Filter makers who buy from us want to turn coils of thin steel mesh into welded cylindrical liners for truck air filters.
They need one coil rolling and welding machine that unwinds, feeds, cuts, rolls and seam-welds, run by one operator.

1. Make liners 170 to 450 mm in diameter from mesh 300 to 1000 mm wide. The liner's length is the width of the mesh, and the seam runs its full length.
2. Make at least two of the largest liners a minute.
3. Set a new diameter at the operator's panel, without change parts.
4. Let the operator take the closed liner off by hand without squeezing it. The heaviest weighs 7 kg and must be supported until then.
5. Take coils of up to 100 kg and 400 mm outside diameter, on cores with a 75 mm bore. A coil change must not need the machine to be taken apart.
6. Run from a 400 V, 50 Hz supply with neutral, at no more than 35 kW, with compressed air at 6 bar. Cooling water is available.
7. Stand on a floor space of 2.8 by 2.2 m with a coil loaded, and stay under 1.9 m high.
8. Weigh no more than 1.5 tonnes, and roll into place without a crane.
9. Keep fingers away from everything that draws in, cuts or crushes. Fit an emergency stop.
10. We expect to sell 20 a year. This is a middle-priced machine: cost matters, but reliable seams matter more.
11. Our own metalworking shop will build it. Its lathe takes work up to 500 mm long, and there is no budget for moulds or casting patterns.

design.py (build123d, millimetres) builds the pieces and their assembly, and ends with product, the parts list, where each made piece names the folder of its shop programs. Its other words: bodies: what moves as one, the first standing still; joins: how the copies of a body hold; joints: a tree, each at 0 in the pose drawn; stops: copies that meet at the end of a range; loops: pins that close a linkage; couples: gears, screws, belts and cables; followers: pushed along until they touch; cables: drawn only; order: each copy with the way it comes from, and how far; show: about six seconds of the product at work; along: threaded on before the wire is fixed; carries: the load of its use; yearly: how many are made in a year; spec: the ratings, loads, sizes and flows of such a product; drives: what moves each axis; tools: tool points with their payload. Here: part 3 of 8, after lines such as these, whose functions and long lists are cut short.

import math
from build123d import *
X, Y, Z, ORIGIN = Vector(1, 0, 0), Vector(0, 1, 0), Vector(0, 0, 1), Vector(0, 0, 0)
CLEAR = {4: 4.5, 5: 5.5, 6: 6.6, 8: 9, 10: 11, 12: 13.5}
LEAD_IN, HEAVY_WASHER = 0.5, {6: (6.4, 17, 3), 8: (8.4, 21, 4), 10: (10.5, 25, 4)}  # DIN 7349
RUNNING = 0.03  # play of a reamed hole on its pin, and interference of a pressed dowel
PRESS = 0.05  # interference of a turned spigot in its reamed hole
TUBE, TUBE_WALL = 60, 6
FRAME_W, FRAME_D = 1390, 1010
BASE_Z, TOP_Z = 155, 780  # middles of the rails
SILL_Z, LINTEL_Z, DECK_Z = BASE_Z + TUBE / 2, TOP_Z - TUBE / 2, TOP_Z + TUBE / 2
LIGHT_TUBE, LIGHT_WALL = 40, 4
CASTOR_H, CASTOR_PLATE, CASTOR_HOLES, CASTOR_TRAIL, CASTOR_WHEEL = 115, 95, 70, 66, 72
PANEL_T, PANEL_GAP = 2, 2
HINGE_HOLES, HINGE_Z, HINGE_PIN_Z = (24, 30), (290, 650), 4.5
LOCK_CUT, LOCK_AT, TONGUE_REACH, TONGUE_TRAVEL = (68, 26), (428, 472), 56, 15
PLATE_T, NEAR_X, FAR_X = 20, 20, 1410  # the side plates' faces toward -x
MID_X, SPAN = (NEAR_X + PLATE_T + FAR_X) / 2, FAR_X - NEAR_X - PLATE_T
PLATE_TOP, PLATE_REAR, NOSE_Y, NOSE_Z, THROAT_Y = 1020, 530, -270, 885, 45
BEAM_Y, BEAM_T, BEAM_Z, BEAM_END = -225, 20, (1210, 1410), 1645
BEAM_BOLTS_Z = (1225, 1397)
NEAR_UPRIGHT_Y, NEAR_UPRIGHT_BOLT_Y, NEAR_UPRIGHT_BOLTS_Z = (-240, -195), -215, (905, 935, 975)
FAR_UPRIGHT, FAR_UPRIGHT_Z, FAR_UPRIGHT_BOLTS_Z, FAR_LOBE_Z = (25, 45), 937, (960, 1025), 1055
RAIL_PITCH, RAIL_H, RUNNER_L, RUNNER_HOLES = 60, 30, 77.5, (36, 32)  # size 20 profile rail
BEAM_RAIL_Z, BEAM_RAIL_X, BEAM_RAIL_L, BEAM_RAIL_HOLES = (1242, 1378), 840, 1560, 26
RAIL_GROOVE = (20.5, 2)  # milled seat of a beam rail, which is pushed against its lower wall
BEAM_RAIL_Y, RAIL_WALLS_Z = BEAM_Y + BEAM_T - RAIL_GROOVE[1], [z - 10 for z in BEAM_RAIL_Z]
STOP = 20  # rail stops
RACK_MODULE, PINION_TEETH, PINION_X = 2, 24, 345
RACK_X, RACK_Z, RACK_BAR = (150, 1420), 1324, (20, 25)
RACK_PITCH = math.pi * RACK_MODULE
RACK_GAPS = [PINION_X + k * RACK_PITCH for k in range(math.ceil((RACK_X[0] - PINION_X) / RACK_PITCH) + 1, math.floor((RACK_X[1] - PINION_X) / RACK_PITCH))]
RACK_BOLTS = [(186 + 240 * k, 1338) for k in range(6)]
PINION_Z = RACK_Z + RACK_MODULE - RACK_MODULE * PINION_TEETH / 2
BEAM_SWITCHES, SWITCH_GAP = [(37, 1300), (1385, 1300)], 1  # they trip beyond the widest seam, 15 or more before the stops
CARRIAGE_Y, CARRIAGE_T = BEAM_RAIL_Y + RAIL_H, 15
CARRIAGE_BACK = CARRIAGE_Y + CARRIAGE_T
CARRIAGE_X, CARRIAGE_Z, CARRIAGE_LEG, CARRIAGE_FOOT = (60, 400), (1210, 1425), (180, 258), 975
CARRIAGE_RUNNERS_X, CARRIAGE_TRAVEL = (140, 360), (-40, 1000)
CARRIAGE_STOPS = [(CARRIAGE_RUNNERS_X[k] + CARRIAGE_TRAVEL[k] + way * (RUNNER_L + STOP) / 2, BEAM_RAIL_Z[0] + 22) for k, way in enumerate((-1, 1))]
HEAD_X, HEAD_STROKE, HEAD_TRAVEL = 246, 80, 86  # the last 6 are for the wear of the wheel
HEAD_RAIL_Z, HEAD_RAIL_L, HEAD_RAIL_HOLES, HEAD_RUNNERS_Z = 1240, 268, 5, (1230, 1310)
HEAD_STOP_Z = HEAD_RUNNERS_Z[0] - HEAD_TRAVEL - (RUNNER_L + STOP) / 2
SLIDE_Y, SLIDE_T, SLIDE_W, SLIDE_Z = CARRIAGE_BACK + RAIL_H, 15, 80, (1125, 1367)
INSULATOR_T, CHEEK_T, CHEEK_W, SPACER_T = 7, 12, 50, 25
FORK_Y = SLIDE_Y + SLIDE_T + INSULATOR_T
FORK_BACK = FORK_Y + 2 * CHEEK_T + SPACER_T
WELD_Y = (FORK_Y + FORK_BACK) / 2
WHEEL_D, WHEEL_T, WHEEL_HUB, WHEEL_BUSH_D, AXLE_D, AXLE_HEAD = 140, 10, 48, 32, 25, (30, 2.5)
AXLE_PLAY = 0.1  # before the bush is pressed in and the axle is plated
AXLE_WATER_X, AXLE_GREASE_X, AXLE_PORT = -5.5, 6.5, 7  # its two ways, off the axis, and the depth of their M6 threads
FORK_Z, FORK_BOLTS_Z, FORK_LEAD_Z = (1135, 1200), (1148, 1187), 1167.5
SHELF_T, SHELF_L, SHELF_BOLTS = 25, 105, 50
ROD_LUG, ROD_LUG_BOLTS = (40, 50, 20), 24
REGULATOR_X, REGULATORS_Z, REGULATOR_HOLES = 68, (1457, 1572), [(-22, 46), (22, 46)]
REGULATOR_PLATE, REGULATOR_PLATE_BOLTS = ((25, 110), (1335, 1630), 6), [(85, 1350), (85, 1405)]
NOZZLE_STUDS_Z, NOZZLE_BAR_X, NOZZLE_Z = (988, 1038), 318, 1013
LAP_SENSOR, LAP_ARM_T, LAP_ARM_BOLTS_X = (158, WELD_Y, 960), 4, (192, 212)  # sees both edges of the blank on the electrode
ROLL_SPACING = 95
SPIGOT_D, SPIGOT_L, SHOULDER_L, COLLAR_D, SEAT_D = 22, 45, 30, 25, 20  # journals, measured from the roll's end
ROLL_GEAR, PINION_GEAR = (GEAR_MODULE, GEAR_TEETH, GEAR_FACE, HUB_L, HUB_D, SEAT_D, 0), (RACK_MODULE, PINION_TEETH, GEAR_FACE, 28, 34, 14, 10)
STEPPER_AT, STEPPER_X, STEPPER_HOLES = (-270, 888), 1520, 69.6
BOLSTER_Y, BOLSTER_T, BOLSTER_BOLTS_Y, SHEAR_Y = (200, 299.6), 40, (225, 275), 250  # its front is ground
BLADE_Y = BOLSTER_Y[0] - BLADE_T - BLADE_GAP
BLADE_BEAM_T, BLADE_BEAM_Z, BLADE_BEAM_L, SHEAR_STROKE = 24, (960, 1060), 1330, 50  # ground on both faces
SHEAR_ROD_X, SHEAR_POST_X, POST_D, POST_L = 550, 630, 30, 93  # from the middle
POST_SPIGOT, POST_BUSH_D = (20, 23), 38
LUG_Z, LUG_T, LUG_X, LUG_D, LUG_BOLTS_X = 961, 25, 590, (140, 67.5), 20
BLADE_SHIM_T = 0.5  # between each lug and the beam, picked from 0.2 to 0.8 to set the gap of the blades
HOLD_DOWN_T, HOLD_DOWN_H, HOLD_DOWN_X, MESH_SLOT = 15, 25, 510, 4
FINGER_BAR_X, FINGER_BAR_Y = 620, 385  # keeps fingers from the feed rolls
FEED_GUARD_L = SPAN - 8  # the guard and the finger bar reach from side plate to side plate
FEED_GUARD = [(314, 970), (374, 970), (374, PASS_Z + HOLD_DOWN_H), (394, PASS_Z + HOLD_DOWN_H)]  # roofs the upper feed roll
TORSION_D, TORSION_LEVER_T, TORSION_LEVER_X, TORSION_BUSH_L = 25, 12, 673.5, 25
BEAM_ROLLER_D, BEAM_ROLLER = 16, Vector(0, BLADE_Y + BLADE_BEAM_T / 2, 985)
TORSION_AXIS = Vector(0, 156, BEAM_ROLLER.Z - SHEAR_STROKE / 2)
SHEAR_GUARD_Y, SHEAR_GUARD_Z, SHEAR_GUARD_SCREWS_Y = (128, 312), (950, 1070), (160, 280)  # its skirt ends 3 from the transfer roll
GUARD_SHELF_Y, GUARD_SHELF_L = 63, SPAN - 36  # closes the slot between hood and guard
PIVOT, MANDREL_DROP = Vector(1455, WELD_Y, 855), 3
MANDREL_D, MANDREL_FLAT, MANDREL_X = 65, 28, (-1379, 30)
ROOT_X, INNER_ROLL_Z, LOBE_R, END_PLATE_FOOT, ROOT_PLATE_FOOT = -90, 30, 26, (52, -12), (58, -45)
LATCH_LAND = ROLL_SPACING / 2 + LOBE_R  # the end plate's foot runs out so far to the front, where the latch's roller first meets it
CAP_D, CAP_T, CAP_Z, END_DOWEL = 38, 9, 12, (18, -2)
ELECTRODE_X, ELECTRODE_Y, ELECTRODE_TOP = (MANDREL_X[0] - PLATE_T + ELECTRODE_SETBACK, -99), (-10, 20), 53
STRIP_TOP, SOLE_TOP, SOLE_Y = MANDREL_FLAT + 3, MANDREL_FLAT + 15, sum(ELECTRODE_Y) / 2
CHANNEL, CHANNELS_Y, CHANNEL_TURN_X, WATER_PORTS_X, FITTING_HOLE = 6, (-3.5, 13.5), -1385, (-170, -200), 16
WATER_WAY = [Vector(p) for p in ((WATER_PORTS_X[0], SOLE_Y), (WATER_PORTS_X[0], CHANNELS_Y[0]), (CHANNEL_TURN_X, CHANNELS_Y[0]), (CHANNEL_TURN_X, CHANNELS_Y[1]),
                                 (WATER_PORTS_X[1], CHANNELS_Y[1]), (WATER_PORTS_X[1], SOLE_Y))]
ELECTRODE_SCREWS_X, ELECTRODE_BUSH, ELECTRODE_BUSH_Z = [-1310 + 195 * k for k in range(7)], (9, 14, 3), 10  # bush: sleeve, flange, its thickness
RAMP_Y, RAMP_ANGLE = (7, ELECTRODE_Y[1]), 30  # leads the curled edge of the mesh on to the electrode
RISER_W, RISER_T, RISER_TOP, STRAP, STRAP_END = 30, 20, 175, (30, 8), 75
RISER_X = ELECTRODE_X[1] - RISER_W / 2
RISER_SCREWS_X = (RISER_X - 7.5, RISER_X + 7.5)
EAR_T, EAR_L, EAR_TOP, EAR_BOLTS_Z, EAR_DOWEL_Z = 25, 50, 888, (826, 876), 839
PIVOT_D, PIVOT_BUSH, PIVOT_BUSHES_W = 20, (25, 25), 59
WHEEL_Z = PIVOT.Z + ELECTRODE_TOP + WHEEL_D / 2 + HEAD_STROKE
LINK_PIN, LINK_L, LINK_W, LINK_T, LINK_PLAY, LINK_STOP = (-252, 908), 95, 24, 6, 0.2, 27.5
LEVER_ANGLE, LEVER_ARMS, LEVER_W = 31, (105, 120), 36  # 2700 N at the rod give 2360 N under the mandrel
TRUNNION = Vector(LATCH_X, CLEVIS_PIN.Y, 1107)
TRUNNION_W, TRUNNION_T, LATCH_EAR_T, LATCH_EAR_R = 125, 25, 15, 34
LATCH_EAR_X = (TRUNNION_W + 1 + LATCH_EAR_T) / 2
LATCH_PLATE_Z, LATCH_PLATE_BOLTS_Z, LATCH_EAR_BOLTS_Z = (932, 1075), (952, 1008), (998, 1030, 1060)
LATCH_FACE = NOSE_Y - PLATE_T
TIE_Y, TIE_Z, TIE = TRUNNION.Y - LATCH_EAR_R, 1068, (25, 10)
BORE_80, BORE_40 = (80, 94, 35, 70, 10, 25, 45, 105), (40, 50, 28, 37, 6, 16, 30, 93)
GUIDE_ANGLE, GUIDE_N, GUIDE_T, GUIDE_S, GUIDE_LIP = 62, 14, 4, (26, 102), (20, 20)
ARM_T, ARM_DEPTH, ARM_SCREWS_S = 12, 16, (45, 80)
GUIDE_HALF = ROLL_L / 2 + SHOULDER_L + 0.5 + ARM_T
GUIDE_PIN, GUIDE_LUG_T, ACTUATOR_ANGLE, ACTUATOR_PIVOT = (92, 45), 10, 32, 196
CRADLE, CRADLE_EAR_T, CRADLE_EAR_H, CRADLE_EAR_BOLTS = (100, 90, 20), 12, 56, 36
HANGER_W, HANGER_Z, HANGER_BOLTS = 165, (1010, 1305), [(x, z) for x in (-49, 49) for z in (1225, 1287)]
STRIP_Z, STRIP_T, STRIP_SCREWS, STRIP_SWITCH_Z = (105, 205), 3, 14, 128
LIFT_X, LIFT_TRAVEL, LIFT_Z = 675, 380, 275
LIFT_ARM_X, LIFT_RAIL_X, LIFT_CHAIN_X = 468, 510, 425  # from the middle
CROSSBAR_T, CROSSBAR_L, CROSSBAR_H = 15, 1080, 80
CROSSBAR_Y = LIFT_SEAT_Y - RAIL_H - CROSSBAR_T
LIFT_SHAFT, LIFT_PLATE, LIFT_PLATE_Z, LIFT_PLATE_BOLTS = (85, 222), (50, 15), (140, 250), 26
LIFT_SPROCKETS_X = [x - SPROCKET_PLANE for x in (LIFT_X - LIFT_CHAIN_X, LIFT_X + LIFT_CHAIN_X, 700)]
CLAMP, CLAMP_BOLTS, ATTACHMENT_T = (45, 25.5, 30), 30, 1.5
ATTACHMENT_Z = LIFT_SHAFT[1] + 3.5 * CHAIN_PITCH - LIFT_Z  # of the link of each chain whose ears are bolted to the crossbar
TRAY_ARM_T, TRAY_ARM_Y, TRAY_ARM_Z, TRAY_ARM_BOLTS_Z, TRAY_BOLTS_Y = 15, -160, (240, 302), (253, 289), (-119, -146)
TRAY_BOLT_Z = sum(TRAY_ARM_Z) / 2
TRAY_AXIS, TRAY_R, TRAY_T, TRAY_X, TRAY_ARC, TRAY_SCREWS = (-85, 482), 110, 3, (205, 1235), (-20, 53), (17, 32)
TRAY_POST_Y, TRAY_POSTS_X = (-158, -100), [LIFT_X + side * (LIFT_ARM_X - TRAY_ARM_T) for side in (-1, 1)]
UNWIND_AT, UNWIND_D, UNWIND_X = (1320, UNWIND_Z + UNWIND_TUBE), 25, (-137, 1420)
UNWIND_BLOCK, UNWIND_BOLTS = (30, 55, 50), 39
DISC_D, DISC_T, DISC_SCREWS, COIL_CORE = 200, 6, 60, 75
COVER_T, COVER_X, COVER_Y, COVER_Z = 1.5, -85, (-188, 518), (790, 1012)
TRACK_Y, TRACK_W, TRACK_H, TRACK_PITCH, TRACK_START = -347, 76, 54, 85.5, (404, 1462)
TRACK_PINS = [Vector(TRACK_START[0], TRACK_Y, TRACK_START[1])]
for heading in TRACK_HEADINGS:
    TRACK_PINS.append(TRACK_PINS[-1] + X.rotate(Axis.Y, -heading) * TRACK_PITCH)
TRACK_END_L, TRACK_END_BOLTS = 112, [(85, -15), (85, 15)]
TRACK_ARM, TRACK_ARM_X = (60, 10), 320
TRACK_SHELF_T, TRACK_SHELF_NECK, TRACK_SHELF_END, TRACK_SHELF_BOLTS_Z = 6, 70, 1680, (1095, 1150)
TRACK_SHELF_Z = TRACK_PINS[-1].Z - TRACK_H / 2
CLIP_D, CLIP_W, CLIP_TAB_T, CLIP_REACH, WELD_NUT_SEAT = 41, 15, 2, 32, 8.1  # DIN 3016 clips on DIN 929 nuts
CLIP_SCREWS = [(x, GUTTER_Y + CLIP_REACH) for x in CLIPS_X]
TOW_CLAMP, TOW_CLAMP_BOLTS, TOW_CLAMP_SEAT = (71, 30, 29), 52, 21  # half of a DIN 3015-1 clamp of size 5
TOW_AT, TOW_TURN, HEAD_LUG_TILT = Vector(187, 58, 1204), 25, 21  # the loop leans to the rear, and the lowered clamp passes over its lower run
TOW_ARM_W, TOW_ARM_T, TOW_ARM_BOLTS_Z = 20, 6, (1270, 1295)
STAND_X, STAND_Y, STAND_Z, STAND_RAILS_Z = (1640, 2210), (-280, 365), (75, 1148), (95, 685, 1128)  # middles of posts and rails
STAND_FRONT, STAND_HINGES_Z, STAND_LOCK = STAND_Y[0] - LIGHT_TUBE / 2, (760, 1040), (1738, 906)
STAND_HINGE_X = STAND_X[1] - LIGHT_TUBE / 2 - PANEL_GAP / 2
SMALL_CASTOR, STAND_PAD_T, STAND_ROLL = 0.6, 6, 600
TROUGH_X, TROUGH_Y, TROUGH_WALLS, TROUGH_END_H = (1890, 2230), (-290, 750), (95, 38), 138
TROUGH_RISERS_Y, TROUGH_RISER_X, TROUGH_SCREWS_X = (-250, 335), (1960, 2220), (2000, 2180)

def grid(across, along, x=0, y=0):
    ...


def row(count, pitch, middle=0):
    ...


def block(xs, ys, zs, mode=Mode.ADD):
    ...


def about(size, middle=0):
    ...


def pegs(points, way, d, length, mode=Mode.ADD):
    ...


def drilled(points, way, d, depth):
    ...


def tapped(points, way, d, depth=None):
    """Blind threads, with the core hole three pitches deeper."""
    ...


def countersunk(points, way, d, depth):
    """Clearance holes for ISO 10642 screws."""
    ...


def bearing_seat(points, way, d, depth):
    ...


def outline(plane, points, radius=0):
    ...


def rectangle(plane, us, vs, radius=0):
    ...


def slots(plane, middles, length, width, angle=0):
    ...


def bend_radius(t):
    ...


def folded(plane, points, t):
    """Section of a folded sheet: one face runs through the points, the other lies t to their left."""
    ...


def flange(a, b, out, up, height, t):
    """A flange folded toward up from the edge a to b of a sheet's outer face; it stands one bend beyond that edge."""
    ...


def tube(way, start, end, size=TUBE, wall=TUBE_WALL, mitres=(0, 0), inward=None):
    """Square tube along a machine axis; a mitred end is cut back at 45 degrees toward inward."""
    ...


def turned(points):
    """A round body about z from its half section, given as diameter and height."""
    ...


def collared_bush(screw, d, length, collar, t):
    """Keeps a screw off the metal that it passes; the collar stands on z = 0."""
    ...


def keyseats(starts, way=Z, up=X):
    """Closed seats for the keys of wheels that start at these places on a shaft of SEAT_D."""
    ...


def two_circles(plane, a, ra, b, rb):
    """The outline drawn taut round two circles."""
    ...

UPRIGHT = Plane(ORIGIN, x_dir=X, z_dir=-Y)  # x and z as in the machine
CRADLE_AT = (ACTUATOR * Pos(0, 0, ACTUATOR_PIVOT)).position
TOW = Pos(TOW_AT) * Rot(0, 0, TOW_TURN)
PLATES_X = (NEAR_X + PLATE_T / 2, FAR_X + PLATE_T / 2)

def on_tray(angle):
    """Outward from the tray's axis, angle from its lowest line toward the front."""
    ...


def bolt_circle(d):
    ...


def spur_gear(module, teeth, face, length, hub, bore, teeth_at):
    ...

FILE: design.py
def make_blade_lug():
    front = BLADE_Y + BLADE_BEAM_T + BLADE_SHIM_T - SHEAR_Y
    with BuildPart() as lug:
        block(about(LUG_D[0]), (front, front + LUG_D[1]), about(LUG_T))
        drilled([(SHEAR_ROD_X - LUG_X, 0, LUG_T / 2)], -Z, 20.5, LUG_T)
        drilled([(SHEAR_POST_X - LUG_X, 0, LUG_T / 2)], -Z, POST_SPIGOT[0], LUG_T)
        tapped([(x, front, 0) for x in about(LUG_BOLTS_X * 2)], Y, 10, 24)
    return lug.part


def make_blade_shim():
    """The lug's screws pass through it; a thicker one opens the gap."""
    with BuildPart() as shim:
        extrude(rectangle(UPRIGHT, about(LUG_D[0]), about(LUG_T)), amount=BLADE_SHIM_T, dir=Y)
        drilled([X * x for x in about(LUG_BOLTS_X * 2)], Y, CLEAR[10], BLADE_SHIM_T)
    return shim.part


def make_guide_post():
    spigot, top = POST_SPIGOT[0] - RUNNING, POST_SPIGOT[1]
    with BuildPart() as post:
        turned([(0, -POST_L), (POST_D - 2, -POST_L), (POST_D, 1 - POST_L), (POST_D, 0), (spigot, 0), (spigot, top - LEAD_IN), (spigot - 2 * LEAD_IN, top), (0, top)])
        tapped([Z * top], -Z, 10, 27)
    return post.part


def mesh_slot_bar(half, end):
    """Stands on two feet, with a slot for the mesh between them."""
    foot = half - 8
    with BuildPart() as bar:
        extrude(outline(UPRIGHT, [(-end, 0), (-foot, 0), (-foot, MESH_SLOT), (foot, MESH_SLOT), (foot, 0), (end, 0), (end, HOLD_DOWN_H), (-end, HOLD_DOWN_H)]), amount=HOLD_DOWN_T / 2, both=True)
        drilled([(side * half, 0) for side in (-1, 1)], Z, CLEAR[6], HOLD_DOWN_H)
    return bar.part


def make_hold_down():
    return mesh_slot_bar(HOLD_DOWN_X, HOLD_DOWN_X + 8)


def make_finger_bar():
    return mesh_slot_bar(FINGER_BAR_X, FEED_GUARD_L / 2)


def make_torsion_shaft():
    with BuildPart() as shaft:
        pegs([X * -(SPAN / 2 + PLATE_T)], X, TORSION_D, SPAN + 2 * PLATE_T)
        drilled([(x, 0, TORSION_D / 2) for x in about(2 * TORSION_LEVER_X)], -Z, 6 - RUNNING, TORSION_D)
    return shaft.part


def make_torsion_lever():
    hub, tip, slot = 21, 60, BEAM_ROLLER_D + 0.3
    with BuildPart() as lever:
        with BuildSketch(Plane.YZ):
            with BuildLine():
                Polyline((0, -hub), (tip, -hub + 3), (tip, hub - 3), (0, hub))
                ThreePointArc((0, hub), (-hub, 0), (0, -hub))
            make_face()
            with Locations((tip, 0)):
                SlotCenterToCenter(2 * (tip + 1 - BEAM_ROLLER.Y + TORSION_AXIS.Y), slot, mode=Mode.SUBTRACT)
        extrude(amount=TORSION_LEVER_T / 2, both=True)
        drilled([X * -TORSION_LEVER_T / 2], X, TORSION_D + RUNNING, TORSION_LEVER_T)
        drilled([Z * hub], -Z, 6 - RUNNING, 2 * hub)
    return lever.part


def make_guard_block():
    with BuildPart() as piece:
        block(about(PLATE_T), (SHEAR_GUARD_Y[0] + 2 * COVER_T, SHEAR_GUARD_Y[1] - 2 * COVER_T), (PLATE_TOP, SHEAR_GUARD_Z[1]))
        drilled([(0, y, PLATE_TOP) for y in SHEAR_GUARD_SCREWS_Y], Z, CLEAR[6], SHEAR_GUARD_Z[1] - PLATE_TOP)
    return piece.part


def make_shear_guard():
    y0, y1, skirt = SHEAR_GUARD_Y[0] + 2 * COVER_T, SHEAR_GUARD_Y[1] - 2 * COVER_T, SPAN / 2 - 4
    with BuildPart() as guard:
        extrude(rectangle(Plane.XY, about(SPAN + 2 * PLATE_T), (y0, y1)), amount=-COVER_T)
        for y, out in ((y0, -Y), (y1, Y)):
            flange((-skirt, y), (skirt, y), out, -Z, SHEAR_GUARD_Z[1] + COVER_T - SHEAR_GUARD_Z[0], COVER_T)
        drilled([(x - MID_X, y) for x in PLATES_X for y in SHEAR_GUARD_SCREWS_Y], -Z, CLEAR[6], COVER_T)
    return guard.part


def make_guard_shelf():
    with BuildPart() as shelf:
        extrude(rectangle(Plane.XY, about(GUARD_SHELF_L), (GUARD_SHELF_Y, SHEAR_GUARD_Y[0])), amount=COVER_T)
        drilled([(x - MID_X, y) for x, y in CLIP_SCREWS], Z, WELD_NUT_SEAT, COVER_T)
    return shelf.part


def make_feed_guard():
    with BuildPart() as guard:
        extrude(folded(Plane.YZ, FEED_GUARD, COVER_T), amount=FEED_GUARD_L / 2, both=True)
        drilled([(x, FINGER_BAR_Y, FEED_GUARD[-1][1]) for x in about(2 * FINGER_BAR_X)], Z, CLEAR[6], COVER_T)
    return guard.part


# ---------------------------------------------------------------- mandrel


def make_mandrel_bar():
    with BuildPart() as bar:
        pegs([X * MANDREL_X[0]], X, MANDREL_D, MANDREL_X[1] - MANDREL_X[0])
        block(MANDREL_X, about(MANDREL_D), (MANDREL_FLAT, MANDREL_D), Mode.SUBTRACT)
        drilled([Y * -MANDREL_D / 2], Y, PIVOT_BUSH[0] - RUNNING, MANDREL_D)
        drilled([(x, SOLE_Y, MANDREL_FLAT) for x in ELECTRODE_SCREWS_X], -Z, ELECTRODE_BUSH[0], MANDREL_D)
        drilled([(x, SOLE_Y, ELECTRODE_BUSH_Z) for x in ELECTRODE_SCREWS_X], -Z, ELECTRODE_BUSH[1], MANDREL_D)
        drilled([(x, SOLE_Y, MANDREL_FLAT) for x in WATER_PORTS_X], -Z, FITTING_HOLE, MANDREL_D)
        tapped([(MANDREL_X[0], 0, CAP_Z)], X, 12)
        drilled([(MANDREL_X[0], *END_DOWEL)], X, 8, 16)
    return bar.part


def lobed_plate(top, foot):
    lobes = [(side * ROLL_SPACING / 2, INNER_ROLL_Z) for side in (-1, 1)]
    with BuildPart() as plate:
        with BuildSketch(Plane.YZ) as sketch:
            with Locations(*lobes):
                Circle(LOBE_R)
            lean = Vector(LOBE_R, 0).rotate(Axis.Z, -foot[2]) + Vector(lobes[1])
            Polygon((-lean.X, lean.Y), (-foot[0], foot[1]), foot[:2], (lean.X, lean.Y), (lobes[1][0], top), (lobes[0][0], top), align=None)
        extrude(amount=-PLATE_T)
    return plate.part


def lobe_bores():
    """For the 6003 bearings of both inner rolls, which go in from x = 0."""
    lobes = [(0, y, INNER_ROLL_Z) for y in about(ROLL_SPACING)]
    drilled(lobes, -X, 28, PLATE_T)
    bearing_seat(lobes, -X, 35, 10)


def make_mandrel_end_plate():
    with BuildPart() as plate:
        add(lobed_plate(MANDREL_FLAT, (*END_PLATE_FOOT, 30)))
        block((-PLATE_T, 0), (-LATCH_LAND, -ROLL_SPACING / 2), (END_PLATE_FOOT[1], INNER_ROLL_Z))
        lobe_bores()
        drilled([Z * CAP_Z], -X, CLEAR[12], PLATE_T)
        drilled([(0, *END_DOWEL)], -X, 8, PLATE_T)
    return plate.part


def make_mandrel_root_plate():
    with BuildPart() as plate:
        add(lobed_plate(INNER_ROLL_Z + LOBE_R - 4, (*ROOT_PLATE_FOOT, 12)))
        split(bisect_by=Plane((-PLATE_T, 0, ROOT_PLATE_FOOT[1]), z_dir=Z.rotate(Axis.Y, -MANDREL_DROP)), keep=Keep.TOP)  # land for the jack screws
        lobe_bores()
        drilled([ORIGIN], -X, MANDREL_D + 0.05, PLATE_T)
        drilled([(-PLATE_T / 2, 0, 0)], Z, 10, MANDREL_D)
    return plate.part


def make_mandrel_cap():
    with BuildPart() as cap:
        turned([(0, 0), (CAP_D, 0), (CAP_D, CAP_T - 1), (CAP_D - 2, CAP_T), (0, CAP_T)])
        countersunk([Z * CAP_T], -Z, 12, CAP_T)
    return cap.part


def make_electrode_bar():
    front, toe = ELECTRODE_Y[0], ELECTRODE_TOP - (RAMP_Y[1] - RAMP_Y[0]) * math.tan(math.radians(RAMP_ANGLE))
    with BuildPart() as bar:
        section = [(front, SOLE_TOP), (RAMP_Y[1], SOLE_TOP), (RAMP_Y[1], toe), (RAMP_Y[0], ELECTRODE_TOP), (front, ELECTRODE_TOP)]
        extrude(outline(Plane.YZ.offset(ELECTRODE_X[0]), section), amount=ELECTRODE_X[1] - ELECTRODE_X[0], dir=X)
        drilled([(x, 0, SOLE_TOP) for x in RISER_SCREWS_X], Z, CLEAR[5], ELECTRODE_TOP - SOLE_TOP)
    return bar.part


def make_electrode_sole():
    with BuildPart() as sole:
        block(ELECTRODE_X, ELECTRODE_Y, (STRIP_TOP, SOLE_TOP))
        for a, b in zip(WATER_WAY, WATER_WAY[1:]):
            leg = slots(Plane.XY.offset(SOLE_TOP), [(a + b) / 2], (b - a).length, CHANNEL, (b - a).get_angle(X))
            extrude(leg, amount=-CHANNEL, mode=Mode.SUBTRACT)
        drilled([(x, SOLE_Y, STRIP_TOP) for x in (*ELECTRODE_SCREWS_X, *WATER_PORTS_X)], Z, 6, SOLE_TOP - STRIP_TOP)
        countersunk([(x, 0, STRIP_TOP) for x in RISER_SCREWS_X], Z, 5, SOLE_TOP - STRIP_TOP)
    return sole.part


def make_electrode_insulator():
    with BuildPart() as strip:
        block(ELECTRODE_X, ELECTRODE_Y, (MANDREL_FLAT, STRIP_TOP))
        drilled([(x, SOLE_Y, STRIP_TOP) for x in ELECTRODE_SCREWS_X], -Z, ELECTRODE_BUSH[0], STRIP_TOP - MANDREL_FLAT)
        drilled([(x, SOLE_Y, STRIP_TOP) for x in WATER_PORTS_X], -Z, FITTING_HOLE, STRIP_TOP - MANDREL_FLAT)
    return strip.part


def make_electrode_bush():
    sleeve, head, t = ELECTRODE_BUSH
    return collared_bush(6, sleeve - 0.2, STRIP_TOP - ELECTRODE_BUSH_Z - 0.5, head - 0.5, t)


def make_copper_riser():
    with BuildPart() as riser:
        block(about(RISER_W, RISER_X), about(RISER_T), (ELECTRODE_TOP, RISER_TOP))
        tapped([(x, 0, ELECTRODE_TOP) for x in RISER_SCREWS_X], Z, 5, 16)
        tapped([(x, 0, RISER_TOP) for x in RISER_SCREWS_X], -Z, 6)
    return riser.part


def make_copper_strap():
    with BuildPart() as strap:
        block((RISER_X - RISER_W / 2, STRAP_END), about(STRAP[0]), (0, STRAP[1]))
        drilled([(x, 0) for x in RISER_SCREWS_X], Z, CLEAR[6], STRAP[1])
        drilled([(STRAP_END - 20, 0)], Z, CLEAR[10], STRAP[1])
    return strap.part


def make_pivot_ear():
    x0 = FAR_X + PLATE_T
    with BuildPart() as ear:
        extrude(rectangle(UPRIGHT, (x0, x0 + EAR_L), (DECK_Z, EAR_TOP)), amount=EAR_T / 2, both=True)
        drilled([(PIVOT.X, -EAR_T / 2, PIVOT.Z)], Y, PIVOT_D - RUNNING, EAR_T)
        tapped([(x0, 0, z) for z in EAR_BOLTS_Z], X, 8, 23)
        drilled([(x0, 0, EAR_DOWEL_Z)], X, 6 + RUNNING, 13)
    return ear.part


# ---------------------------------------------------------------- latch


def make_latch_plate():
    with BuildPart() as plate:
        extrude(rectangle(UPRIGHT, about(2 * LATCH_EAR_X + LATCH_EAR_T), LATCH_PLATE_Z, 2), amount=PLATE_T, dir=Y)
        drilled([(0, 0, z) for z in LATCH_PLATE_BOLTS_Z], Y, CLEAR[10], PLATE_T)
        drilled([(side * LATCH_EAR_X, 0, z) for side in (-1, 1) for z in LATCH_EAR_BOLTS_Z], Y, CLEAR[6], PLATE_T)
    return plate.part


def make_latch_ear():
    back, r, foot = LATCH_FACE - TRUNNION.Y, LATCH_EAR_R, LATCH_EAR_BOLTS_Z[0] - 13 - TRUNNION.Z
    shoulder = (X * r).rotate(Axis.Z, 20)
    with BuildPart() as ear:
        with BuildSketch(Plane.YZ):
            with BuildLine():
                Polyline((-r, 0), (-r, foot + 60), (back - 30, foot), (back, foot), (back, LATCH_PLATE_Z[1] - TRUNNION.Z), shoulder)
                ThreePointArc(shoulder, (0, r), (-r, 0))
            make_face()
        extrude(amount=LATCH_EAR_T / 2, both=True)
        drilled([X * -LATCH_EAR_T / 2], X, 16 + RUNNING, LATCH_EAR_T)
        tapped([(0, back, z - TRUNNION.Z) for z in LATCH_EAR_BOLTS_Z], -Y, 6, 17)
        tapped([(0, -r, TIE_Z - TRUNNION.Z)], Y, 6)
    return ear.part


def make_latch_tie():
    with BuildPart() as tie:
        block(about(2 * LATCH_EAR_X + LATCH_EAR_T), (-TIE[1], 0), about(TIE[0]))
        countersunk([(side * LATCH_EAR_X, -TIE[1], 0) for side in (-1, 1)], Y, 6, TIE[1])
    return tie.part


def make_trunnion_block():
    _, cap, _, pitch, _, _, boss, _ = BORE_80
    with BuildPart() as piece:
        extrude(rectangle(Plane.XY, about(TRUNNION_W), about(cap), 15), amount=TRUNNION_T / 2, both=True)
        drilled([Z * TRUNNION_T / 2], -Z, boss + 1, TRUNNION_T)
        drilled([(*p, TRUNNION_T / 2) for p in grid(pitch, pitch)], -Z, CLEAR[10], TRUNNION_T)
        for side in (-1, 1):
            drilled([X * side * TRUNNION_W / 2], X * -side, 16 - RUNNING, 28)
    return piece.part


def make_latch_link():
    with BuildPart() as link:
        extrude(two_circles(Plane.YZ, (0, 0), LINK_W / 2 - 0.05, (0, -LINK_L), LINK_W / 2), amount=LINK_T)
        drilled([ORIGIN, Z * -LINK_L], X, 12 - RUNNING, LINK_T)
        drilled([Z * (LINK_STOP - LINK_L)], X, 8 - RUNNING, LINK_T)
    return link.part


def make_latch_lever():
    half = LEVER_W / 2
    with BuildPart() as lever:
        extrude(rectangle(Plane.YZ, (-LEVER_ARMS[0] - half, LEVER_ARMS[1] + 16), (-half, half), 2), amount=PLATE_T / 2, both=True)
        for y, d in ((-LEVER_ARMS[0], 20), (0, 12), (LEVER_ARMS[1], 16)):
            drilled([(-PLATE_T / 2, y, 0)], X, d + RUNNING, PLATE_T)
    return lever.part


# ---------------------------------------------------------------- guide sheet


def make_guide_sheet():
    lip = Vector(GUIDE_S[1], GUIDE_N) + (X * GUIDE_LIP[0]).rotate(Axis.Z, -GUIDE_LIP[1])
    with BuildPart() as sheet:
        extrude(folded(Plane.XY, [(GUIDE_S[0], GUIDE_N), (GUIDE_S[1], GUIDE_N), lip], GUIDE_T), amount=GUIDE_HALF, both=True)
        drilled([(s, GUIDE_N, side * (GUIDE_HALF - ARM_T / 2)) for s in ARM_SCREWS_S for side in (-1, 1)], Y, 4, GUIDE_T)
    return sheet.part


def make_guide_lug():
    s, n = GUIDE_PIN
    with BuildPart() as lug:
        with BuildSketch():
            Polygon((s - 24, GUIDE_N + GUIDE_T), (s + 8, GUIDE_N + GUIDE_T), (s + 11, n), (s - 11, n), align=None)
            with Locations(GUIDE_PIN):
                Circle(11)
        extrude(amount=GUIDE_LUG_T / 2, both=True)
        drilled([(s, n, -GUIDE_LUG_T / 2)], Z, 10 + RUNNING, GUIDE_LUG_T)
    return lug.part


def make_guide_arm():
    n0, n1, end = GUIDE_N + GUIDE_T, GUIDE_N + GUIDE_T + ARM_DEPTH, ARM_SCREWS_S[1] + 15
    with BuildPart() as arm:
        with BuildSketch():
            Circle(20)
            Polygon((0, 0), (20, 0), (GUIDE_S[0] - 3, n0), (end, n0), (end, n1), (18, n1), (-12, 16), align=None)
        extrude(amount=ARM_T / 2, both=True)
        bearing_seat([Z * ARM_T / 2], -Z, COLLAR_D + 3, ARM_T)
        drilled([(s, n0, 0) for s in ARM_SCREWS_S], Y, CLEAR[4], ARM_DEPTH)
    return arm.part


def make_hanger():
    with BuildPart() as plate:
        extrude(rectangle(UPRIGHT, about(HANGER_W), HANGER_Z, 5), amount=PLATE_T)
        drilled([(x, 0, z) for x, z in HANGER_BOLTS], -Y, CLEAR[10], PLATE_T)
        drilled([(x, 0, z) for x, z in grid(CRADLE[0] + 1 + CRADLE_EAR_T, CRADLE_EAR_BOLTS, 0, CRADLE_AT.Z)], -Y, CLEAR[6], PLATE_T)
    return plate.part


def make_cradle_ear():
    back = BEAM_Y - PLATE_T - CRADLE_AT.Y
    with BuildPart() as ear:
        extrude(rectangle(Plane.YZ, (-22, back), about(CRADLE_EAR_H)), amount=CRADLE_EAR_T / 2, both=True)
        fillet(ear.edges().filter_by(Axis.X).group_by(Axis.Y)[0], 8)
        drilled([X * -CRADLE_EAR_T / 2], X, 12 + RUNNING, CRADLE_EAR_T)
        tapped([(0, back, z) for z in about(CRADLE_EAR_BOLTS)], -Y, 6, 17)
    return ear.part


def make_cradle():
    w, d, t = CRADLE
    with BuildPart() as plate:
        extrude(rectangle(Plane.XY, about(w), about(d), 4), amount=t / 2, both=True)
        drilled([Z * t / 2], -Z, 40, t)
        drilled([(*p, t / 2) for p in grid(STEPPER_HOLES, STEPPER_HOLES)], -Z, 6, t)
        tapped([(x, -d / 2, 0) for x in about(STRIP_SCREWS)], Y, 4)
        for side in (-1, 1):
            drilled([X * side * w / 2], X * -side, 12 - RUNNING, 21)
    return plate.part


def make_switch_strip():
    with BuildPart() as strip:
        extrude(rectangle(UPRIGHT, about(28), STRIP_Z, 2), amount=STRIP_T)
        extrude(slots(UPRIGHT, [(0, STRIP_SWITCH_Z + 5)], 30, 8.5, 90), amount=STRIP_T, mode=Mode.SUBTRACT)
        drilled([(x, 0, ACTUATOR_PIVOT) for x in about(STRIP_SCREWS)], -Y, CLEAR[4], STRIP_T)
    return strip.part


# ---------------------------------------------------------------- gantry, carriage and head


def make_near_upright():
    with BuildPart() as bar:
        block((0, PLATE_T), NEAR_UPRIGHT_Y, (NOSE_Z, BEAM_Z[1] + 4))
        drilled([(0, NEAR_UPRIGHT_BOLT_Y, z) for z in (*NEAR_UPRIGHT_BOLTS_Z, *BEAM_BOLTS_Z)], X, CLEAR[10], PLATE_T)
    return bar.part


def make_far_upright():
    w, d = FAR_UPRIGHT
    with BuildPart() as bar:
        block(about(w), (-d, 0), (FAR_UPRIGHT_Z, BEAM_Z[1] + 4))
        drilled([(0, 0, z) for z in (*FAR_UPRIGHT_BOLTS_Z, *BEAM_BOLTS_Z)], -Y, CLEAR[10], d)
        tapped([(0, -d, z) for z in TRACK_SHELF_BOLTS_Z], Y, 8)
    return bar.part


def make_beam():
    with BuildPart() as beam:
        extrude(rectangle(UPRIGHT, (NEAR_X, BEAM_END), BEAM_Z, 2), amount=BEAM_T, dir=Y)
        for wall in RAIL_WALLS_Z:
            block((NEAR_X, BEAM_END), (BEAM_T - RAIL_GROOVE[1], BEAM_T), (wall, wall + RAIL_GROOVE[0]), Mode.SUBTRACT)
        drilled([(x, 0, z) for x in row(BEAM_RAIL_HOLES, RAIL_PITCH, BEAM_RAIL_X) for z in BEAM_RAIL_Z], Y, 5, BEAM_T)
        drilled([(x, 0, z) for x, z in RACK_BOLTS], Y, CLEAR[8], BEAM_T)
        drilled([(PLATES_X[1], 0, z) for z in BEAM_BOLTS_Z] + [(MID_X + x, 0, z) for x, z in HANGER_BOLTS], Y, 10, BEAM_T)
        drilled([(x, 0, z) for x, z in BEAM_SWITCHES], Y, 8, BEAM_T)
        tapped([(x, BEAM_T, z) for x, z in CARRIAGE_STOPS], -Y, 6, 12)
        tapped([(NEAR_X, BEAM_T / 2, z) for z in BEAM_BOLTS_Z], X, 10)
    return beam.part


def make_rack():
    m, slope = RACK_MODULE, math.tan(math.radians(20))
    half = RACK_PITCH / 4
    teeth = [p for x in RACK_GAPS for p in ((x - half - m * slope, 0), (x - half + 1.25 * m * slope, 2.25 * m), (x + half - 1.25 * m * slope, 2.25 * m), (x + half + m * slope, 0))]
    with BuildPart() as rack:
        extrude(outline(UPRIGHT, [(RACK_X[0], 0), *teeth, (RACK_X[1], 0), (RACK_X[1], RACK_BAR[1]), (RACK_X[0], RACK_BAR[1])]), amount=RACK_BAR[0], dir=Y)
        drilled([(x, 0, z - RACK_Z) for x, z in RACK_BOLTS], Y, 8, RACK_BAR[0])
    return rack.part


def make_pinion():
    return spur_gear(*PINION_GEAR)


def make_rail_stop():
    with BuildPart() as stop:
        block(about(STOP), about(STOP), (0, STOP))
        drilled([ORIGIN], Z, CLEAR[6], STOP)
    return stop.part


def make_carriage_plate():
    (x0, x1), (z0, z1), leg, t = CARRIAGE_X, CARRIAGE_Z, CARRIAGE_LEG, CARRIAGE_T
    with BuildPart() as plate:
        extrude(outline(UPRIGHT, [(x0, z0), (leg[0], z0), (leg[0], CARRIAGE_FOOT), (leg[1], CARRIAGE_FOOT), (leg[1], z0), (x1, z0), (x1, z1), (x0, z1)], 5), amount=t, dir=Y)
        drilled([(x, 0, z) for at in CARRIAGE_RUNNERS_X for rail in BEAM_RAIL_Z for x, z in grid(*RUNNER_HOLES, at, rail)], Y, CLEAR[5], t)
        drilled([(HEAD_X, 0, z) for z in row(HEAD_RAIL_HOLES, RAIL_PITCH, HEAD_RAIL_Z)], Y, 5, t)
        drilled([(PINION_X, 0, PINION_Z)], Y, 40.3, t)
        drilled([(PINION_X + x, 0, PINION_Z + z) for x, z in bolt_circle(52)], Y, CLEAR[5], t)
        drilled([(x, 0, z1 - SHELF_T / 2) for x in about(SHELF_BOLTS, HEAD_X)], Y, CLEAR[8], t)
        drilled([(x, 0, z) for x, z in (*REGULATOR_PLATE_BOLTS, (HEAD_X, HEAD_STOP_Z))], Y, 6, t)
        tapped([(x, t / 2, z1) for x in about(40, TRACK_ARM_X)], -Z, 6, 17)
        tapped([(leg[1], t / 2, z) for z in NOZZLE_STUDS_Z], -X, 6)
        tapped([(x, t / 2, CARRIAGE_FOOT) for x in LAP_ARM_BOLTS_X], Z, 4)
    return plate.part


def make_lap_sensor_arm():
    x, y, _ = LAP_SENSOR
    with BuildPart() as arm:
        extrude(outline(Plane.XY, [(x - 11, CARRIAGE_Y), (LAP_ARM_BOLTS_X[1] + 9, CARRIAGE_Y), (LAP_ARM_BOLTS_X[1] + 9, CARRIAGE_BACK), (x + 11, CARRIAGE_BACK + 12), (x + 11, y + 11), (x - 11, y + 11)], 3), amount=-LAP_ARM_T)
        drilled([(bolt, CARRIAGE_Y + CARRIAGE_T / 2) for bolt in LAP_ARM_BOLTS_X], -Z, CLEAR[4], LAP_ARM_T)
        drilled([(x, y)], -Z, 8.5, LAP_ARM_T)
    return arm.part


def make_cylinder_shelf():
    _, _, _, pitch, _, _, boss, _ = BORE_40
    front = CARRIAGE_BACK - WELD_Y
    with BuildPart() as shelf:
        extrude(rectangle(Plane.XY, about(SLIDE_W), (front, front + SHELF_L), 3), amount=-SHELF_T)
        drilled([ORIGIN], -Z, boss + 1, SHELF_T)
        drilled(grid(pitch, pitch), -Z, CLEAR[6], SHELF_T)
        tapped([(x, front, -SHELF_T / 2) for x in about(SHELF_BOLTS)], Y, 8, 23)
    return shelf.part


def make_head_slide():
    with BuildPart() as slide:
        extrude(rectangle(UPRIGHT, about(SLIDE_W), SLIDE_Z, 4), amount=SLIDE_T, dir=Y)
        drilled([(x, 0, z) for at in HEAD_RUNNERS_Z for x, z in grid(*RUNNER_HOLES[::-1], 0, at)], Y, CLEAR[5], SLIDE_T)
        drilled([(x, 0, SLIDE_Z[1] - ROD_LUG[2] / 2) for x in about(ROD_LUG_BOLTS)], Y, CLEAR[6], SLIDE_T)
        drilled([(0, 0, z) for z in FORK_BOLTS_Z], Y, 8, SLIDE_T)
        drilled([(0, 0, z) for z in TOW_ARM_BOLTS_Z], Y, 6, SLIDE_T)
    return slide.part

def make_tow_arm():  # takes the cable's pull off the lug
    length, width, height = TOW_CLAMP
    face, underside, (left, right) = SLIDE_Y + SLIDE_T, TOW_AT.Z + height, about(TOW_ARM_W, HEAD_X)
    pad = [(TOW * Pos(i * length / 2, j * width / 2)).position for i, j in ((1, -1), (1, 1), (-1, 1), (-1, -1))]
    with BuildPart() as arm:
        extrude(folded(Plane.YZ.offset(left), [(face, TOW_ARM_BOLTS_Z[1] + TOW_ARM_W / 2), (face, underside), (FORK_BACK, underside)], TOW_ARM_T), amount=TOW_ARM_W, dir=X)
        extrude(outline(Plane.XY.offset(underside), [(left, FORK_BACK), (right, FORK_BACK), *[(p.X, p.Y) for p in pad]]), amount=TOW_ARM_T, dir=Z)
        fillet([edge for edge in arm.edges().filter_by(Axis.Z) if edge.center().Y > WELD_Y], 5)
        drilled([(HEAD_X, face, z) for z in TOW_ARM_BOLTS_Z], Y, CLEAR[6], TOW_ARM_T)
        drilled([(TOW * Pos(x, 0, height)).position for x in about(TOW_CLAMP_BOLTS)], Z, 6, TOW_ARM_T)
    return arm.part


def make_rod_lug():
    w, d, t = ROD_LUG
    front = SLIDE_Y + SLIDE_T - WELD_Y
    with BuildPart() as lug:
        block(about(w), (front, front + d), (-t, 0))
        drilled([ORIGIN], -Z, 12, t)
        tapped([(x, front, -t / 2) for x in about(ROD_LUG_BOLTS)], Y, 6, 17)
    return lug.part


def make_insulator_plate():
    with BuildPart() as plate:
        extrude(rectangle(UPRIGHT, about(CHEEK_W + 10), (SLIDE_Z[0] - 3, FORK_Z[1] + 3), 3), amount=INSULATOR_T, dir=Y)
        drilled([(0, 0, z) for z in FORK_BOLTS_Z], Y, CLEAR[8], INSULATOR_T)
    return plate.part


def make_fork_cheek():
    with BuildPart() as cheek:
        extrude(outline(UPRIGHT, [(-CHEEK_W / 2, FORK_Z[1]), (-CHEEK_W / 2, WHEEL_Z - 8), (-13, WHEEL_Z - 20), (13, WHEEL_Z - 20), (CHEEK_W / 2, WHEEL_Z - 8), (CHEEK_W / 2, FORK_Z[1])], 3), amount=CHEEK_T, dir=Y)
        drilled([(0, 0, z) for z in FORK_BOLTS_Z], Y, 12.2, CHEEK_T)
        drilled([Z * WHEEL_Z], Y, AXLE_D, CHEEK_T)
    return cheek.part


def make_fork_spacer():
    with BuildPart() as spacer:
        block(about(CHEEK_W), (0, SPACER_T), FORK_Z)
        drilled([(0, 0, z) for z in FORK_BOLTS_Z], Y, 12.2, SPACER_T)
        tapped([(-CHEEK_W / 2, SPACER_T / 2, FORK_LEAD_Z)], X, 10)
    return spacer.part


def make_insulating_bush():
    return collared_bush(8, 12, FORK_BACK - FORK_Y - 0.5, 20, 3)


def make_weld_wheel():
    hub, rim = SPACER_T / 2 - 0.3, WHEEL_T / 2
    with BuildPart() as wheel:
        half = [(WHEEL_BUSH_D, hub), (WHEEL_HUB, hub), (WHEEL_HUB, rim), (WHEEL_D - 4, rim), (WHEEL_D, rim - 2)]
        turned(half + [(d, -z) for d, z in half[::-1]])
    return wheel.part


def make_wheel_bush():
    """Pressed into the wheel; it runs in silver grease and passes the current and the heat to the axle."""
    end, outside = SPACER_T / 2 - 0.3, WHEEL_BUSH_D + PRESS
    with BuildPart() as bush:
        turned([(AXLE_D, -end), (outside - 1, -end), (outside, LEAD_IN - end), (outside, end), (AXLE_D, end)])
    return bush.part


def make_wheel_axle():
    """Silver plated, with a way for water and one for grease. It is pressed into the front cheek; the rear cheek slips off it to change the wheel."""
    seat, d, length, (head, top) = AXLE_D + PRESS, AXLE_D - AXLE_PLAY, FORK_BACK - FORK_Y, AXLE_HEAD
    with BuildPart() as axle:
        turned([(0, -length), (d - 2, -length), (d, 1 - length), (d, -CHEEK_T), (seat, 0.3 - CHEEK_T), (seat, 0), (head, 0), (head, top - 0.5), (head - 1, top), (0, top)])
        drilled([(AXLE_WATER_X, 0, top)], -Z, 5, length + top)
        drilled([(AXLE_GREASE_X, 0, top)], -Z, 5, length / 2 + top + 3)
        drilled([(AXLE_GREASE_X, 0, -length / 2)], X, 3, AXLE_D / 2)
        drilled([(x, 0, top) for x in (AXLE_WATER_X, AXLE_GREASE_X)], -Z, 6, AXLE_PORT)
        drilled([(AXLE_WATER_X, 0, -length)], Z, 6, AXLE_PORT)
    return axle.part


def make_regulator_plate():
    xs, zs, t = REGULATOR_PLATE
    with BuildPart() as plate:
        extrude(rectangle(UPRIGHT, xs, zs, 4), amount=t, dir=Y)
        drilled([(x, 0, z) for x, z in REGULATOR_PLATE_BOLTS], Y, CLEAR[6], t)
        drilled([(REGULATOR_X + x, 0, at + z) for x, z in REGULATOR_HOLES for at in REGULATORS_Z], Y, 5, t)
    return plate.part


def make_nozzle_bar():
    with BuildPart() as bar:
        block((0, 10), about(20), (NOZZLE_STUDS_Z[0] - 12, NOZZLE_STUDS_Z[1] + 12))
        drilled([(0, 0, z) for z in NOZZLE_STUDS_Z], X, CLEAR[6], 10)
        drilled([Z * NOZZLE_Z], X, 10, 10)
    return bar.part


def make_track_arm():
    w, t = TRACK_ARM
    with BuildPart() as arm:
        block(about(w), (TRACK_Y - TRACK_W / 2, CARRIAGE_BACK), (0, t))
        drilled([(x, CARRIAGE_Y + CARRIAGE_T / 2) for x in about(40)], Z, CLEAR[6], t)
        drilled([(TRACK_START[0] - x - TRACK_ARM_X, TRACK_Y + y) for x, y in TRACK_END_BOLTS], Z, 6, t)
    return arm.part


def make_track_shelf():
    t, x0, back = TRACK_SHELF_T, PLATES_X[1] - FAR_UPRIGHT[0] / 2, BEAM_Y - FAR_UPRIGHT[1]
    x1 = x0 + TRACK_SHELF_NECK
    y0, y1 = about(TRACK_W + 4, TRACK_Y)
    edge = back - bend_radius(t) - t
    with BuildPart() as shelf:
        extrude(outline(Plane.XY, [(x0 - 1, y0), (TRACK_SHELF_END, y0), (TRACK_SHELF_END, y1), (x1 + 40, y1), (x1 + 1, edge), (x0 - 1, edge)]), amount=-t)
        flange((x0 - 1, edge, -t), (x1 + 1, edge, -t), Y, Z, TRACK_SHELF_BOLTS_Z[1] + 15 - TRACK_SHELF_Z, t)
        drilled([(PLATES_X[1], back, z - TRACK_SHELF_Z) for z in TRACK_SHELF_BOLTS_Z], -Y, CLEAR[8], t)
        drilled([(TRACK_PINS[-1].X - x, TRACK_Y + y) for x, y in TRACK_END_BOLTS], -Z, CLEAR[6], t)
    return shelf.part


# ---------------------------------------------------------------- tube support and unwinder


def make_crossbar():
    t = CROSSBAR_T
    with BuildPart() as bar:
        extrude(rectangle(UPRIGHT, about(CROSSBAR_L), about(CROSSBAR_H), 4), amount=t, dir=Y)
        for side in (-1, 1):
            countersunk([(x, 0, z) for x, z in grid(*RUNNER_HOLES[::-1], side * LIFT_RAIL_X)], Y, 5, t)
            drilled([(side * LIFT_ARM_X, 0, z - LIFT_Z) for z in TRAY_ARM_BOLTS_Z], Y, CLEAR[8], t)
            countersunk([(x, 0, 0) for x in about(CLAMP_BOLTS, side * LIFT_CHAIN_X)], Y, 6, t)
    return bar.part


def make_chain_clamp():
    w, d, h = CLAMP
    with BuildPart() as clamp:
        block(about(w), (0, d), about(h))
        tapped([(x, 0, 0) for x in about(CLAMP_BOLTS)], Y, 6, 17)
        tapped([(x, d, ATTACHMENT_Z) for x in about(CLAMP_BOLTS)], -Y, 4, 13)
    return clamp.part


def make_tray_arm():
    with BuildPart() as arm:
        extrude(rectangle(Plane.YZ, (TRAY_ARM_Y, CROSSBAR_Y), TRAY_ARM_Z), amount=TRAY_ARM_T / 2, both=True)
        extrude(slots(Plane.YZ, [(TRAY_BOLTS_Y[1] + 50, TRAY_BOLT_Z)], 100, 11), amount=TRAY_ARM_T / 2, both=True, mode=Mode.SUBTRACT)
        tapped([(0, CROSSBAR_Y, z) for z in TRAY_ARM_BOLTS_Z], -Y, 8)
    return arm.part


def make_tray_post():
    axis = Vector(0, *TRAY_AXIS)
    with BuildPart() as post:
        extrude(rectangle(Plane.YZ, TRAY_POST_Y, (TRAY_ARM_Z[0], TRAY_AXIS[1] - 60)), amount=TRAY_ARM_T / 2, both=True)
        drilled([axis - X * TRAY_ARM_T], X, 2 * (TRAY_R + TRAY_T), 2 * TRAY_ARM_T)
        drilled([(-TRAY_ARM_T / 2, y, TRAY_BOLT_Z) for y in TRAY_BOLTS_Y], X, CLEAR[8], TRAY_ARM_T)
        for angle in TRAY_SCREWS:
            tapped([axis + on_tray(angle) * (TRAY_R + TRAY_T - 0.5)], on_tray(angle), 4, 12)
    return post.part


def make_tray():
    with BuildPart() as tray:
        edge = on_tray(TRAY_ARC[0])
        revolve(rectangle(Plane(ORIGIN, x_dir=X, z_dir=X.cross(edge)), TRAY_X, (TRAY_R, TRAY_R + TRAY_T)), axis=Axis(ORIGIN, -X), revolution_arc=TRAY_ARC[1] - TRAY_ARC[0])
        for angle in TRAY_SCREWS:
            countersunk([X * x + on_tray(angle) * (TRAY_R - 0.1) for x in TRAY_POSTS_X], on_tray(angle), 4, TRAY_T + 1)
    return tray.part


def make_lift_shaft():
    with BuildPart() as shaft:
        pegs([X * -LIFT_PLATE[1]], X, SEAT_D, FRAME_W + 2 * LIFT_PLATE[1])
        chamfer(shaft.edges().filter_by(GeomType.CIRCLE), LEAD_IN)
        keyseats(LIFT_SPROCKETS_X, X, Z)
    return shaft.part


def make_lift_bearing_plate():
    w, t = LIFT_PLATE
    with BuildPart() as plate:
        extrude(rectangle(Plane.XY, [z - LIFT_SHAFT[1] for z in LIFT_PLATE_Z], about(w), 2), amount=t)
        extrude(slots(Plane.XY, [(BASE_Z + 12 - LIFT_SHAFT[1], y) for y in about(LIFT_PLATE_BOLTS)], 28, 11), amount=t, mode=Mode.SUBTRACT)
        drilled([ORIGIN], Z, 28, t)
        bearing_seat([Z * t], -Z, 32, 8)
    return plate.part


def make_unwinder_shaft():
    with BuildPart() as shaft:
        pegs([X * UNWIND_X[0]], X, UNWIND_D, UNWIND_X[1] - UNWIND_X[0])
    return shaft.part


def make_unwinder_block():
    """The shaft lifts out of it to change the coil, whose weight on the greased saddle gives the drag."""
    w, d, h = UNWIND_BLOCK
    with BuildPart() as piece:
        extrude(rectangle(Plane.YZ, about(d), about(h), 3), amount=w / 2, both=True)
        extrude(slots(Plane.YZ, [(0, h / 2 + 0.2)], h, UNWIND_D + 0.4, 90), amount=w / 2, both=True, mode=Mode.SUBTRACT)
        tapped([(0, y, -h / 2) for y in about(UNWIND_BOLTS)], Z, 6, 18)
    return piece.part


def make_coil_hub():
    with BuildPart() as hub:
        turned([(UNWIND_D + RUNNING, -30), (COIL_CORE - 8, -30), (COIL_CORE, -10), (COIL_CORE, 0), (45, 0), (45, 35), (44, 35.5), (UNWIND_D + RUNNING, 35.5)])
        drilled([Z * 26], Y, 6, 25)
        tapped(bolt_circle(DISC_SCREWS), -Z, 5)
    return hub.part


def make_coil_disc():
    with BuildPart() as disc:
        pegs([ORIGIN], Z, DISC_D, DISC_T)
        drilled([ORIGIN], Z, 45.3, DISC_T)
        countersunk([(*p, DISC_T) for p in bolt_circle(DISC_SCREWS)], -Z, 5, DISC_T)
    return disc.part


# ---------------------------------------------------------------- side cabinet


def make_stand_post():
    return tube(Z, *STAND_Z, LIGHT_TUBE, LIGHT_WALL)


def make_stand_hinge_post():
    with BuildPart() as bar:
        add(make_stand_post())
        drilled([(STAND_HINGE_X + HINGE_HOLES[0] / 2 - STAND_X[1], -LIGHT_TUBE / 2, z) for at in STAND_HINGES_Z for z in about(HINGE_HOLES[1], at)], Y, 4, LIGHT_WALL)
    return bar.part


def make_stand_cross_rail():
    return tube(X, STAND_X[0] + LIGHT_TUBE / 2, STAND_X[1] - LIGHT_TUBE / 2, LIGHT_TUBE, LIGHT_WALL)


def make_stand_side_rail():
    return tube(Y, STAND_Y[0] + LIGHT_TUBE / 2, STAND_Y[1] - LIGHT_TUBE / 2, LIGHT_TUBE, LIGHT_WALL)


def make_stand_pad():
    size = CASTOR_PLATE * SMALL_CASTOR
    with BuildPart() as pad:
        extrude(rectangle(Plane.XY, about(size), about(size), 4), amount=-STAND_PAD_T)
        drilled(grid(*[CASTOR_HOLES * SMALL_CASTOR] * 2), -Z, 5, STAND_PAD_T)
    return pad.part


def make_stand_top():
    with BuildPart() as top:
        extrude(rectangle(Plane.XY, *[(a - LIGHT_TUBE / 2, b + LIGHT_TUBE / 2) for a, b in (STAND_X, STAND_Y)], 4), amount=PANEL_T)
    return top.part


def make_stand_back():
    with BuildPart() as back:
        extrude(rectangle(UPRIGHT, STAND_X, STAND_RAILS_Z[1:], 4), amount=PANEL_T, dir=Y)
    return back.part


def make_stand_door():
    edge = LIGHT_TUBE / 2 + PANEL_GAP
    with BuildPart() as door:
        extrude(rectangle(UPRIGHT, (STAND_X[0] + edge, STAND_X[1] - edge), (STAND_RAILS_Z[1] + edge, STAND_RAILS_Z[2] - edge), 3), amount=PANEL_T, dir=Y)
        drilled([(STAND_HINGE_X - HINGE_HOLES[0] / 2, 0, z) for at in STAND_HINGES_Z for z in about(HINGE_HOLES[1], at)], Y, CLEAR[4], PANEL_T)
        block(about(LOCK_CUT[0], STAND_LOCK[0]), (0, PANEL_T), about(LOCK_CUT[1], STAND_LOCK[1]), Mode.SUBTRACT)
    return door.part


def make_trough_riser():
    with BuildPart() as riser:
        add(tube(X, *TROUGH_RISER_X))
        drilled([(x, 0, TUBE / 2) for x in TROUGH_SCREWS_X], -Z, 5, TUBE_WALL)
    return riser.part


def make_trough():
    (x0, x1), (left, right) = TROUGH_X, TROUGH_WALLS
    with BuildPart() as trough:
        extrude(folded(UPRIGHT.offset(-TROUGH_Y[0]), [(x0, left), (x0, 0), (x1, 0), (x1, right)], COVER_T), amount=TROUGH_Y[1] - TROUGH_Y[0], dir=Y)
        drilled([(x, y) for x in TROUGH_SCREWS_X for y in TROUGH_RISERS_Y], Z, CLEAR[5], COVER_T)
    return trough.part


def make_trough_end():
    x0, x1 = TROUGH_X
    with BuildPart() as end:
        extrude(outline(UPRIGHT, [(x0, 0), (x1, 0), (x1, TROUGH_WALLS[1] + 2), (x0, TROUGH_END_H)], 3), amount=COVER_T)
    return end.part


# ---------------------------------------------------------------- standard parts

CAP_HEAD = {4: 7, 5: 8.5, 6: 10, 8: 13, 10: 16, 12: 18}
BUTTON_HEAD = {4: 7.6, 5: 9.5, 6: 10.5}
ACROSS_FLATS = {4: 7, 5: 8, 6: 10, 8: 13, 10: 16, 12: 18, 16: 24, 20: 30}
NUT_H = {4: 3.2, 6: 5.2, 8: 6.8, 10: 8.4, 12: 10.8, 16: 14.8}


def hexagon(across_flats, z0, z1, mode=Mode.ADD):
    with BuildSketch(Plane.XY.offset(z0)) as sketch:
        RegularPolygon(across_flats / 2, 6, major_radius=False)
    extrude(sketch.sketch, amount=z1 - z0, mode=mode)


def shank(d, length):
    return [(0, -length), (d - 1, -length), (d, 0.5 - length)]


def cap_screw(d, length):  # ISO 4762
    with BuildPart() as screw:
        turned([*shank(d, length), (d, 0), (CAP_HEAD[d], 0), (CAP_HEAD[d], 0.9 * d), (0.9 * CAP_HEAD[d], d), (0, d)])
        hexagon(CAP_HEAD[d] / 2, 0.45 * d, d, Mode.SUBTRACT)
    return screw.part


def button_screw(d, length):  # ISO 7380
    head, h = BUTTON_HEAD[d], 0.55 * d
    with BuildPart() as screw:
        turned([*shank(d, length), (d, 0), (head, 0), (head, 0.15 * h), (0.85 * head, 0.55 * h), (0.5 * head, h), (0, h)])
        hexagon(0.6 * d, 0.3 * h, h, Mode.SUBTRACT)
    return screw.part
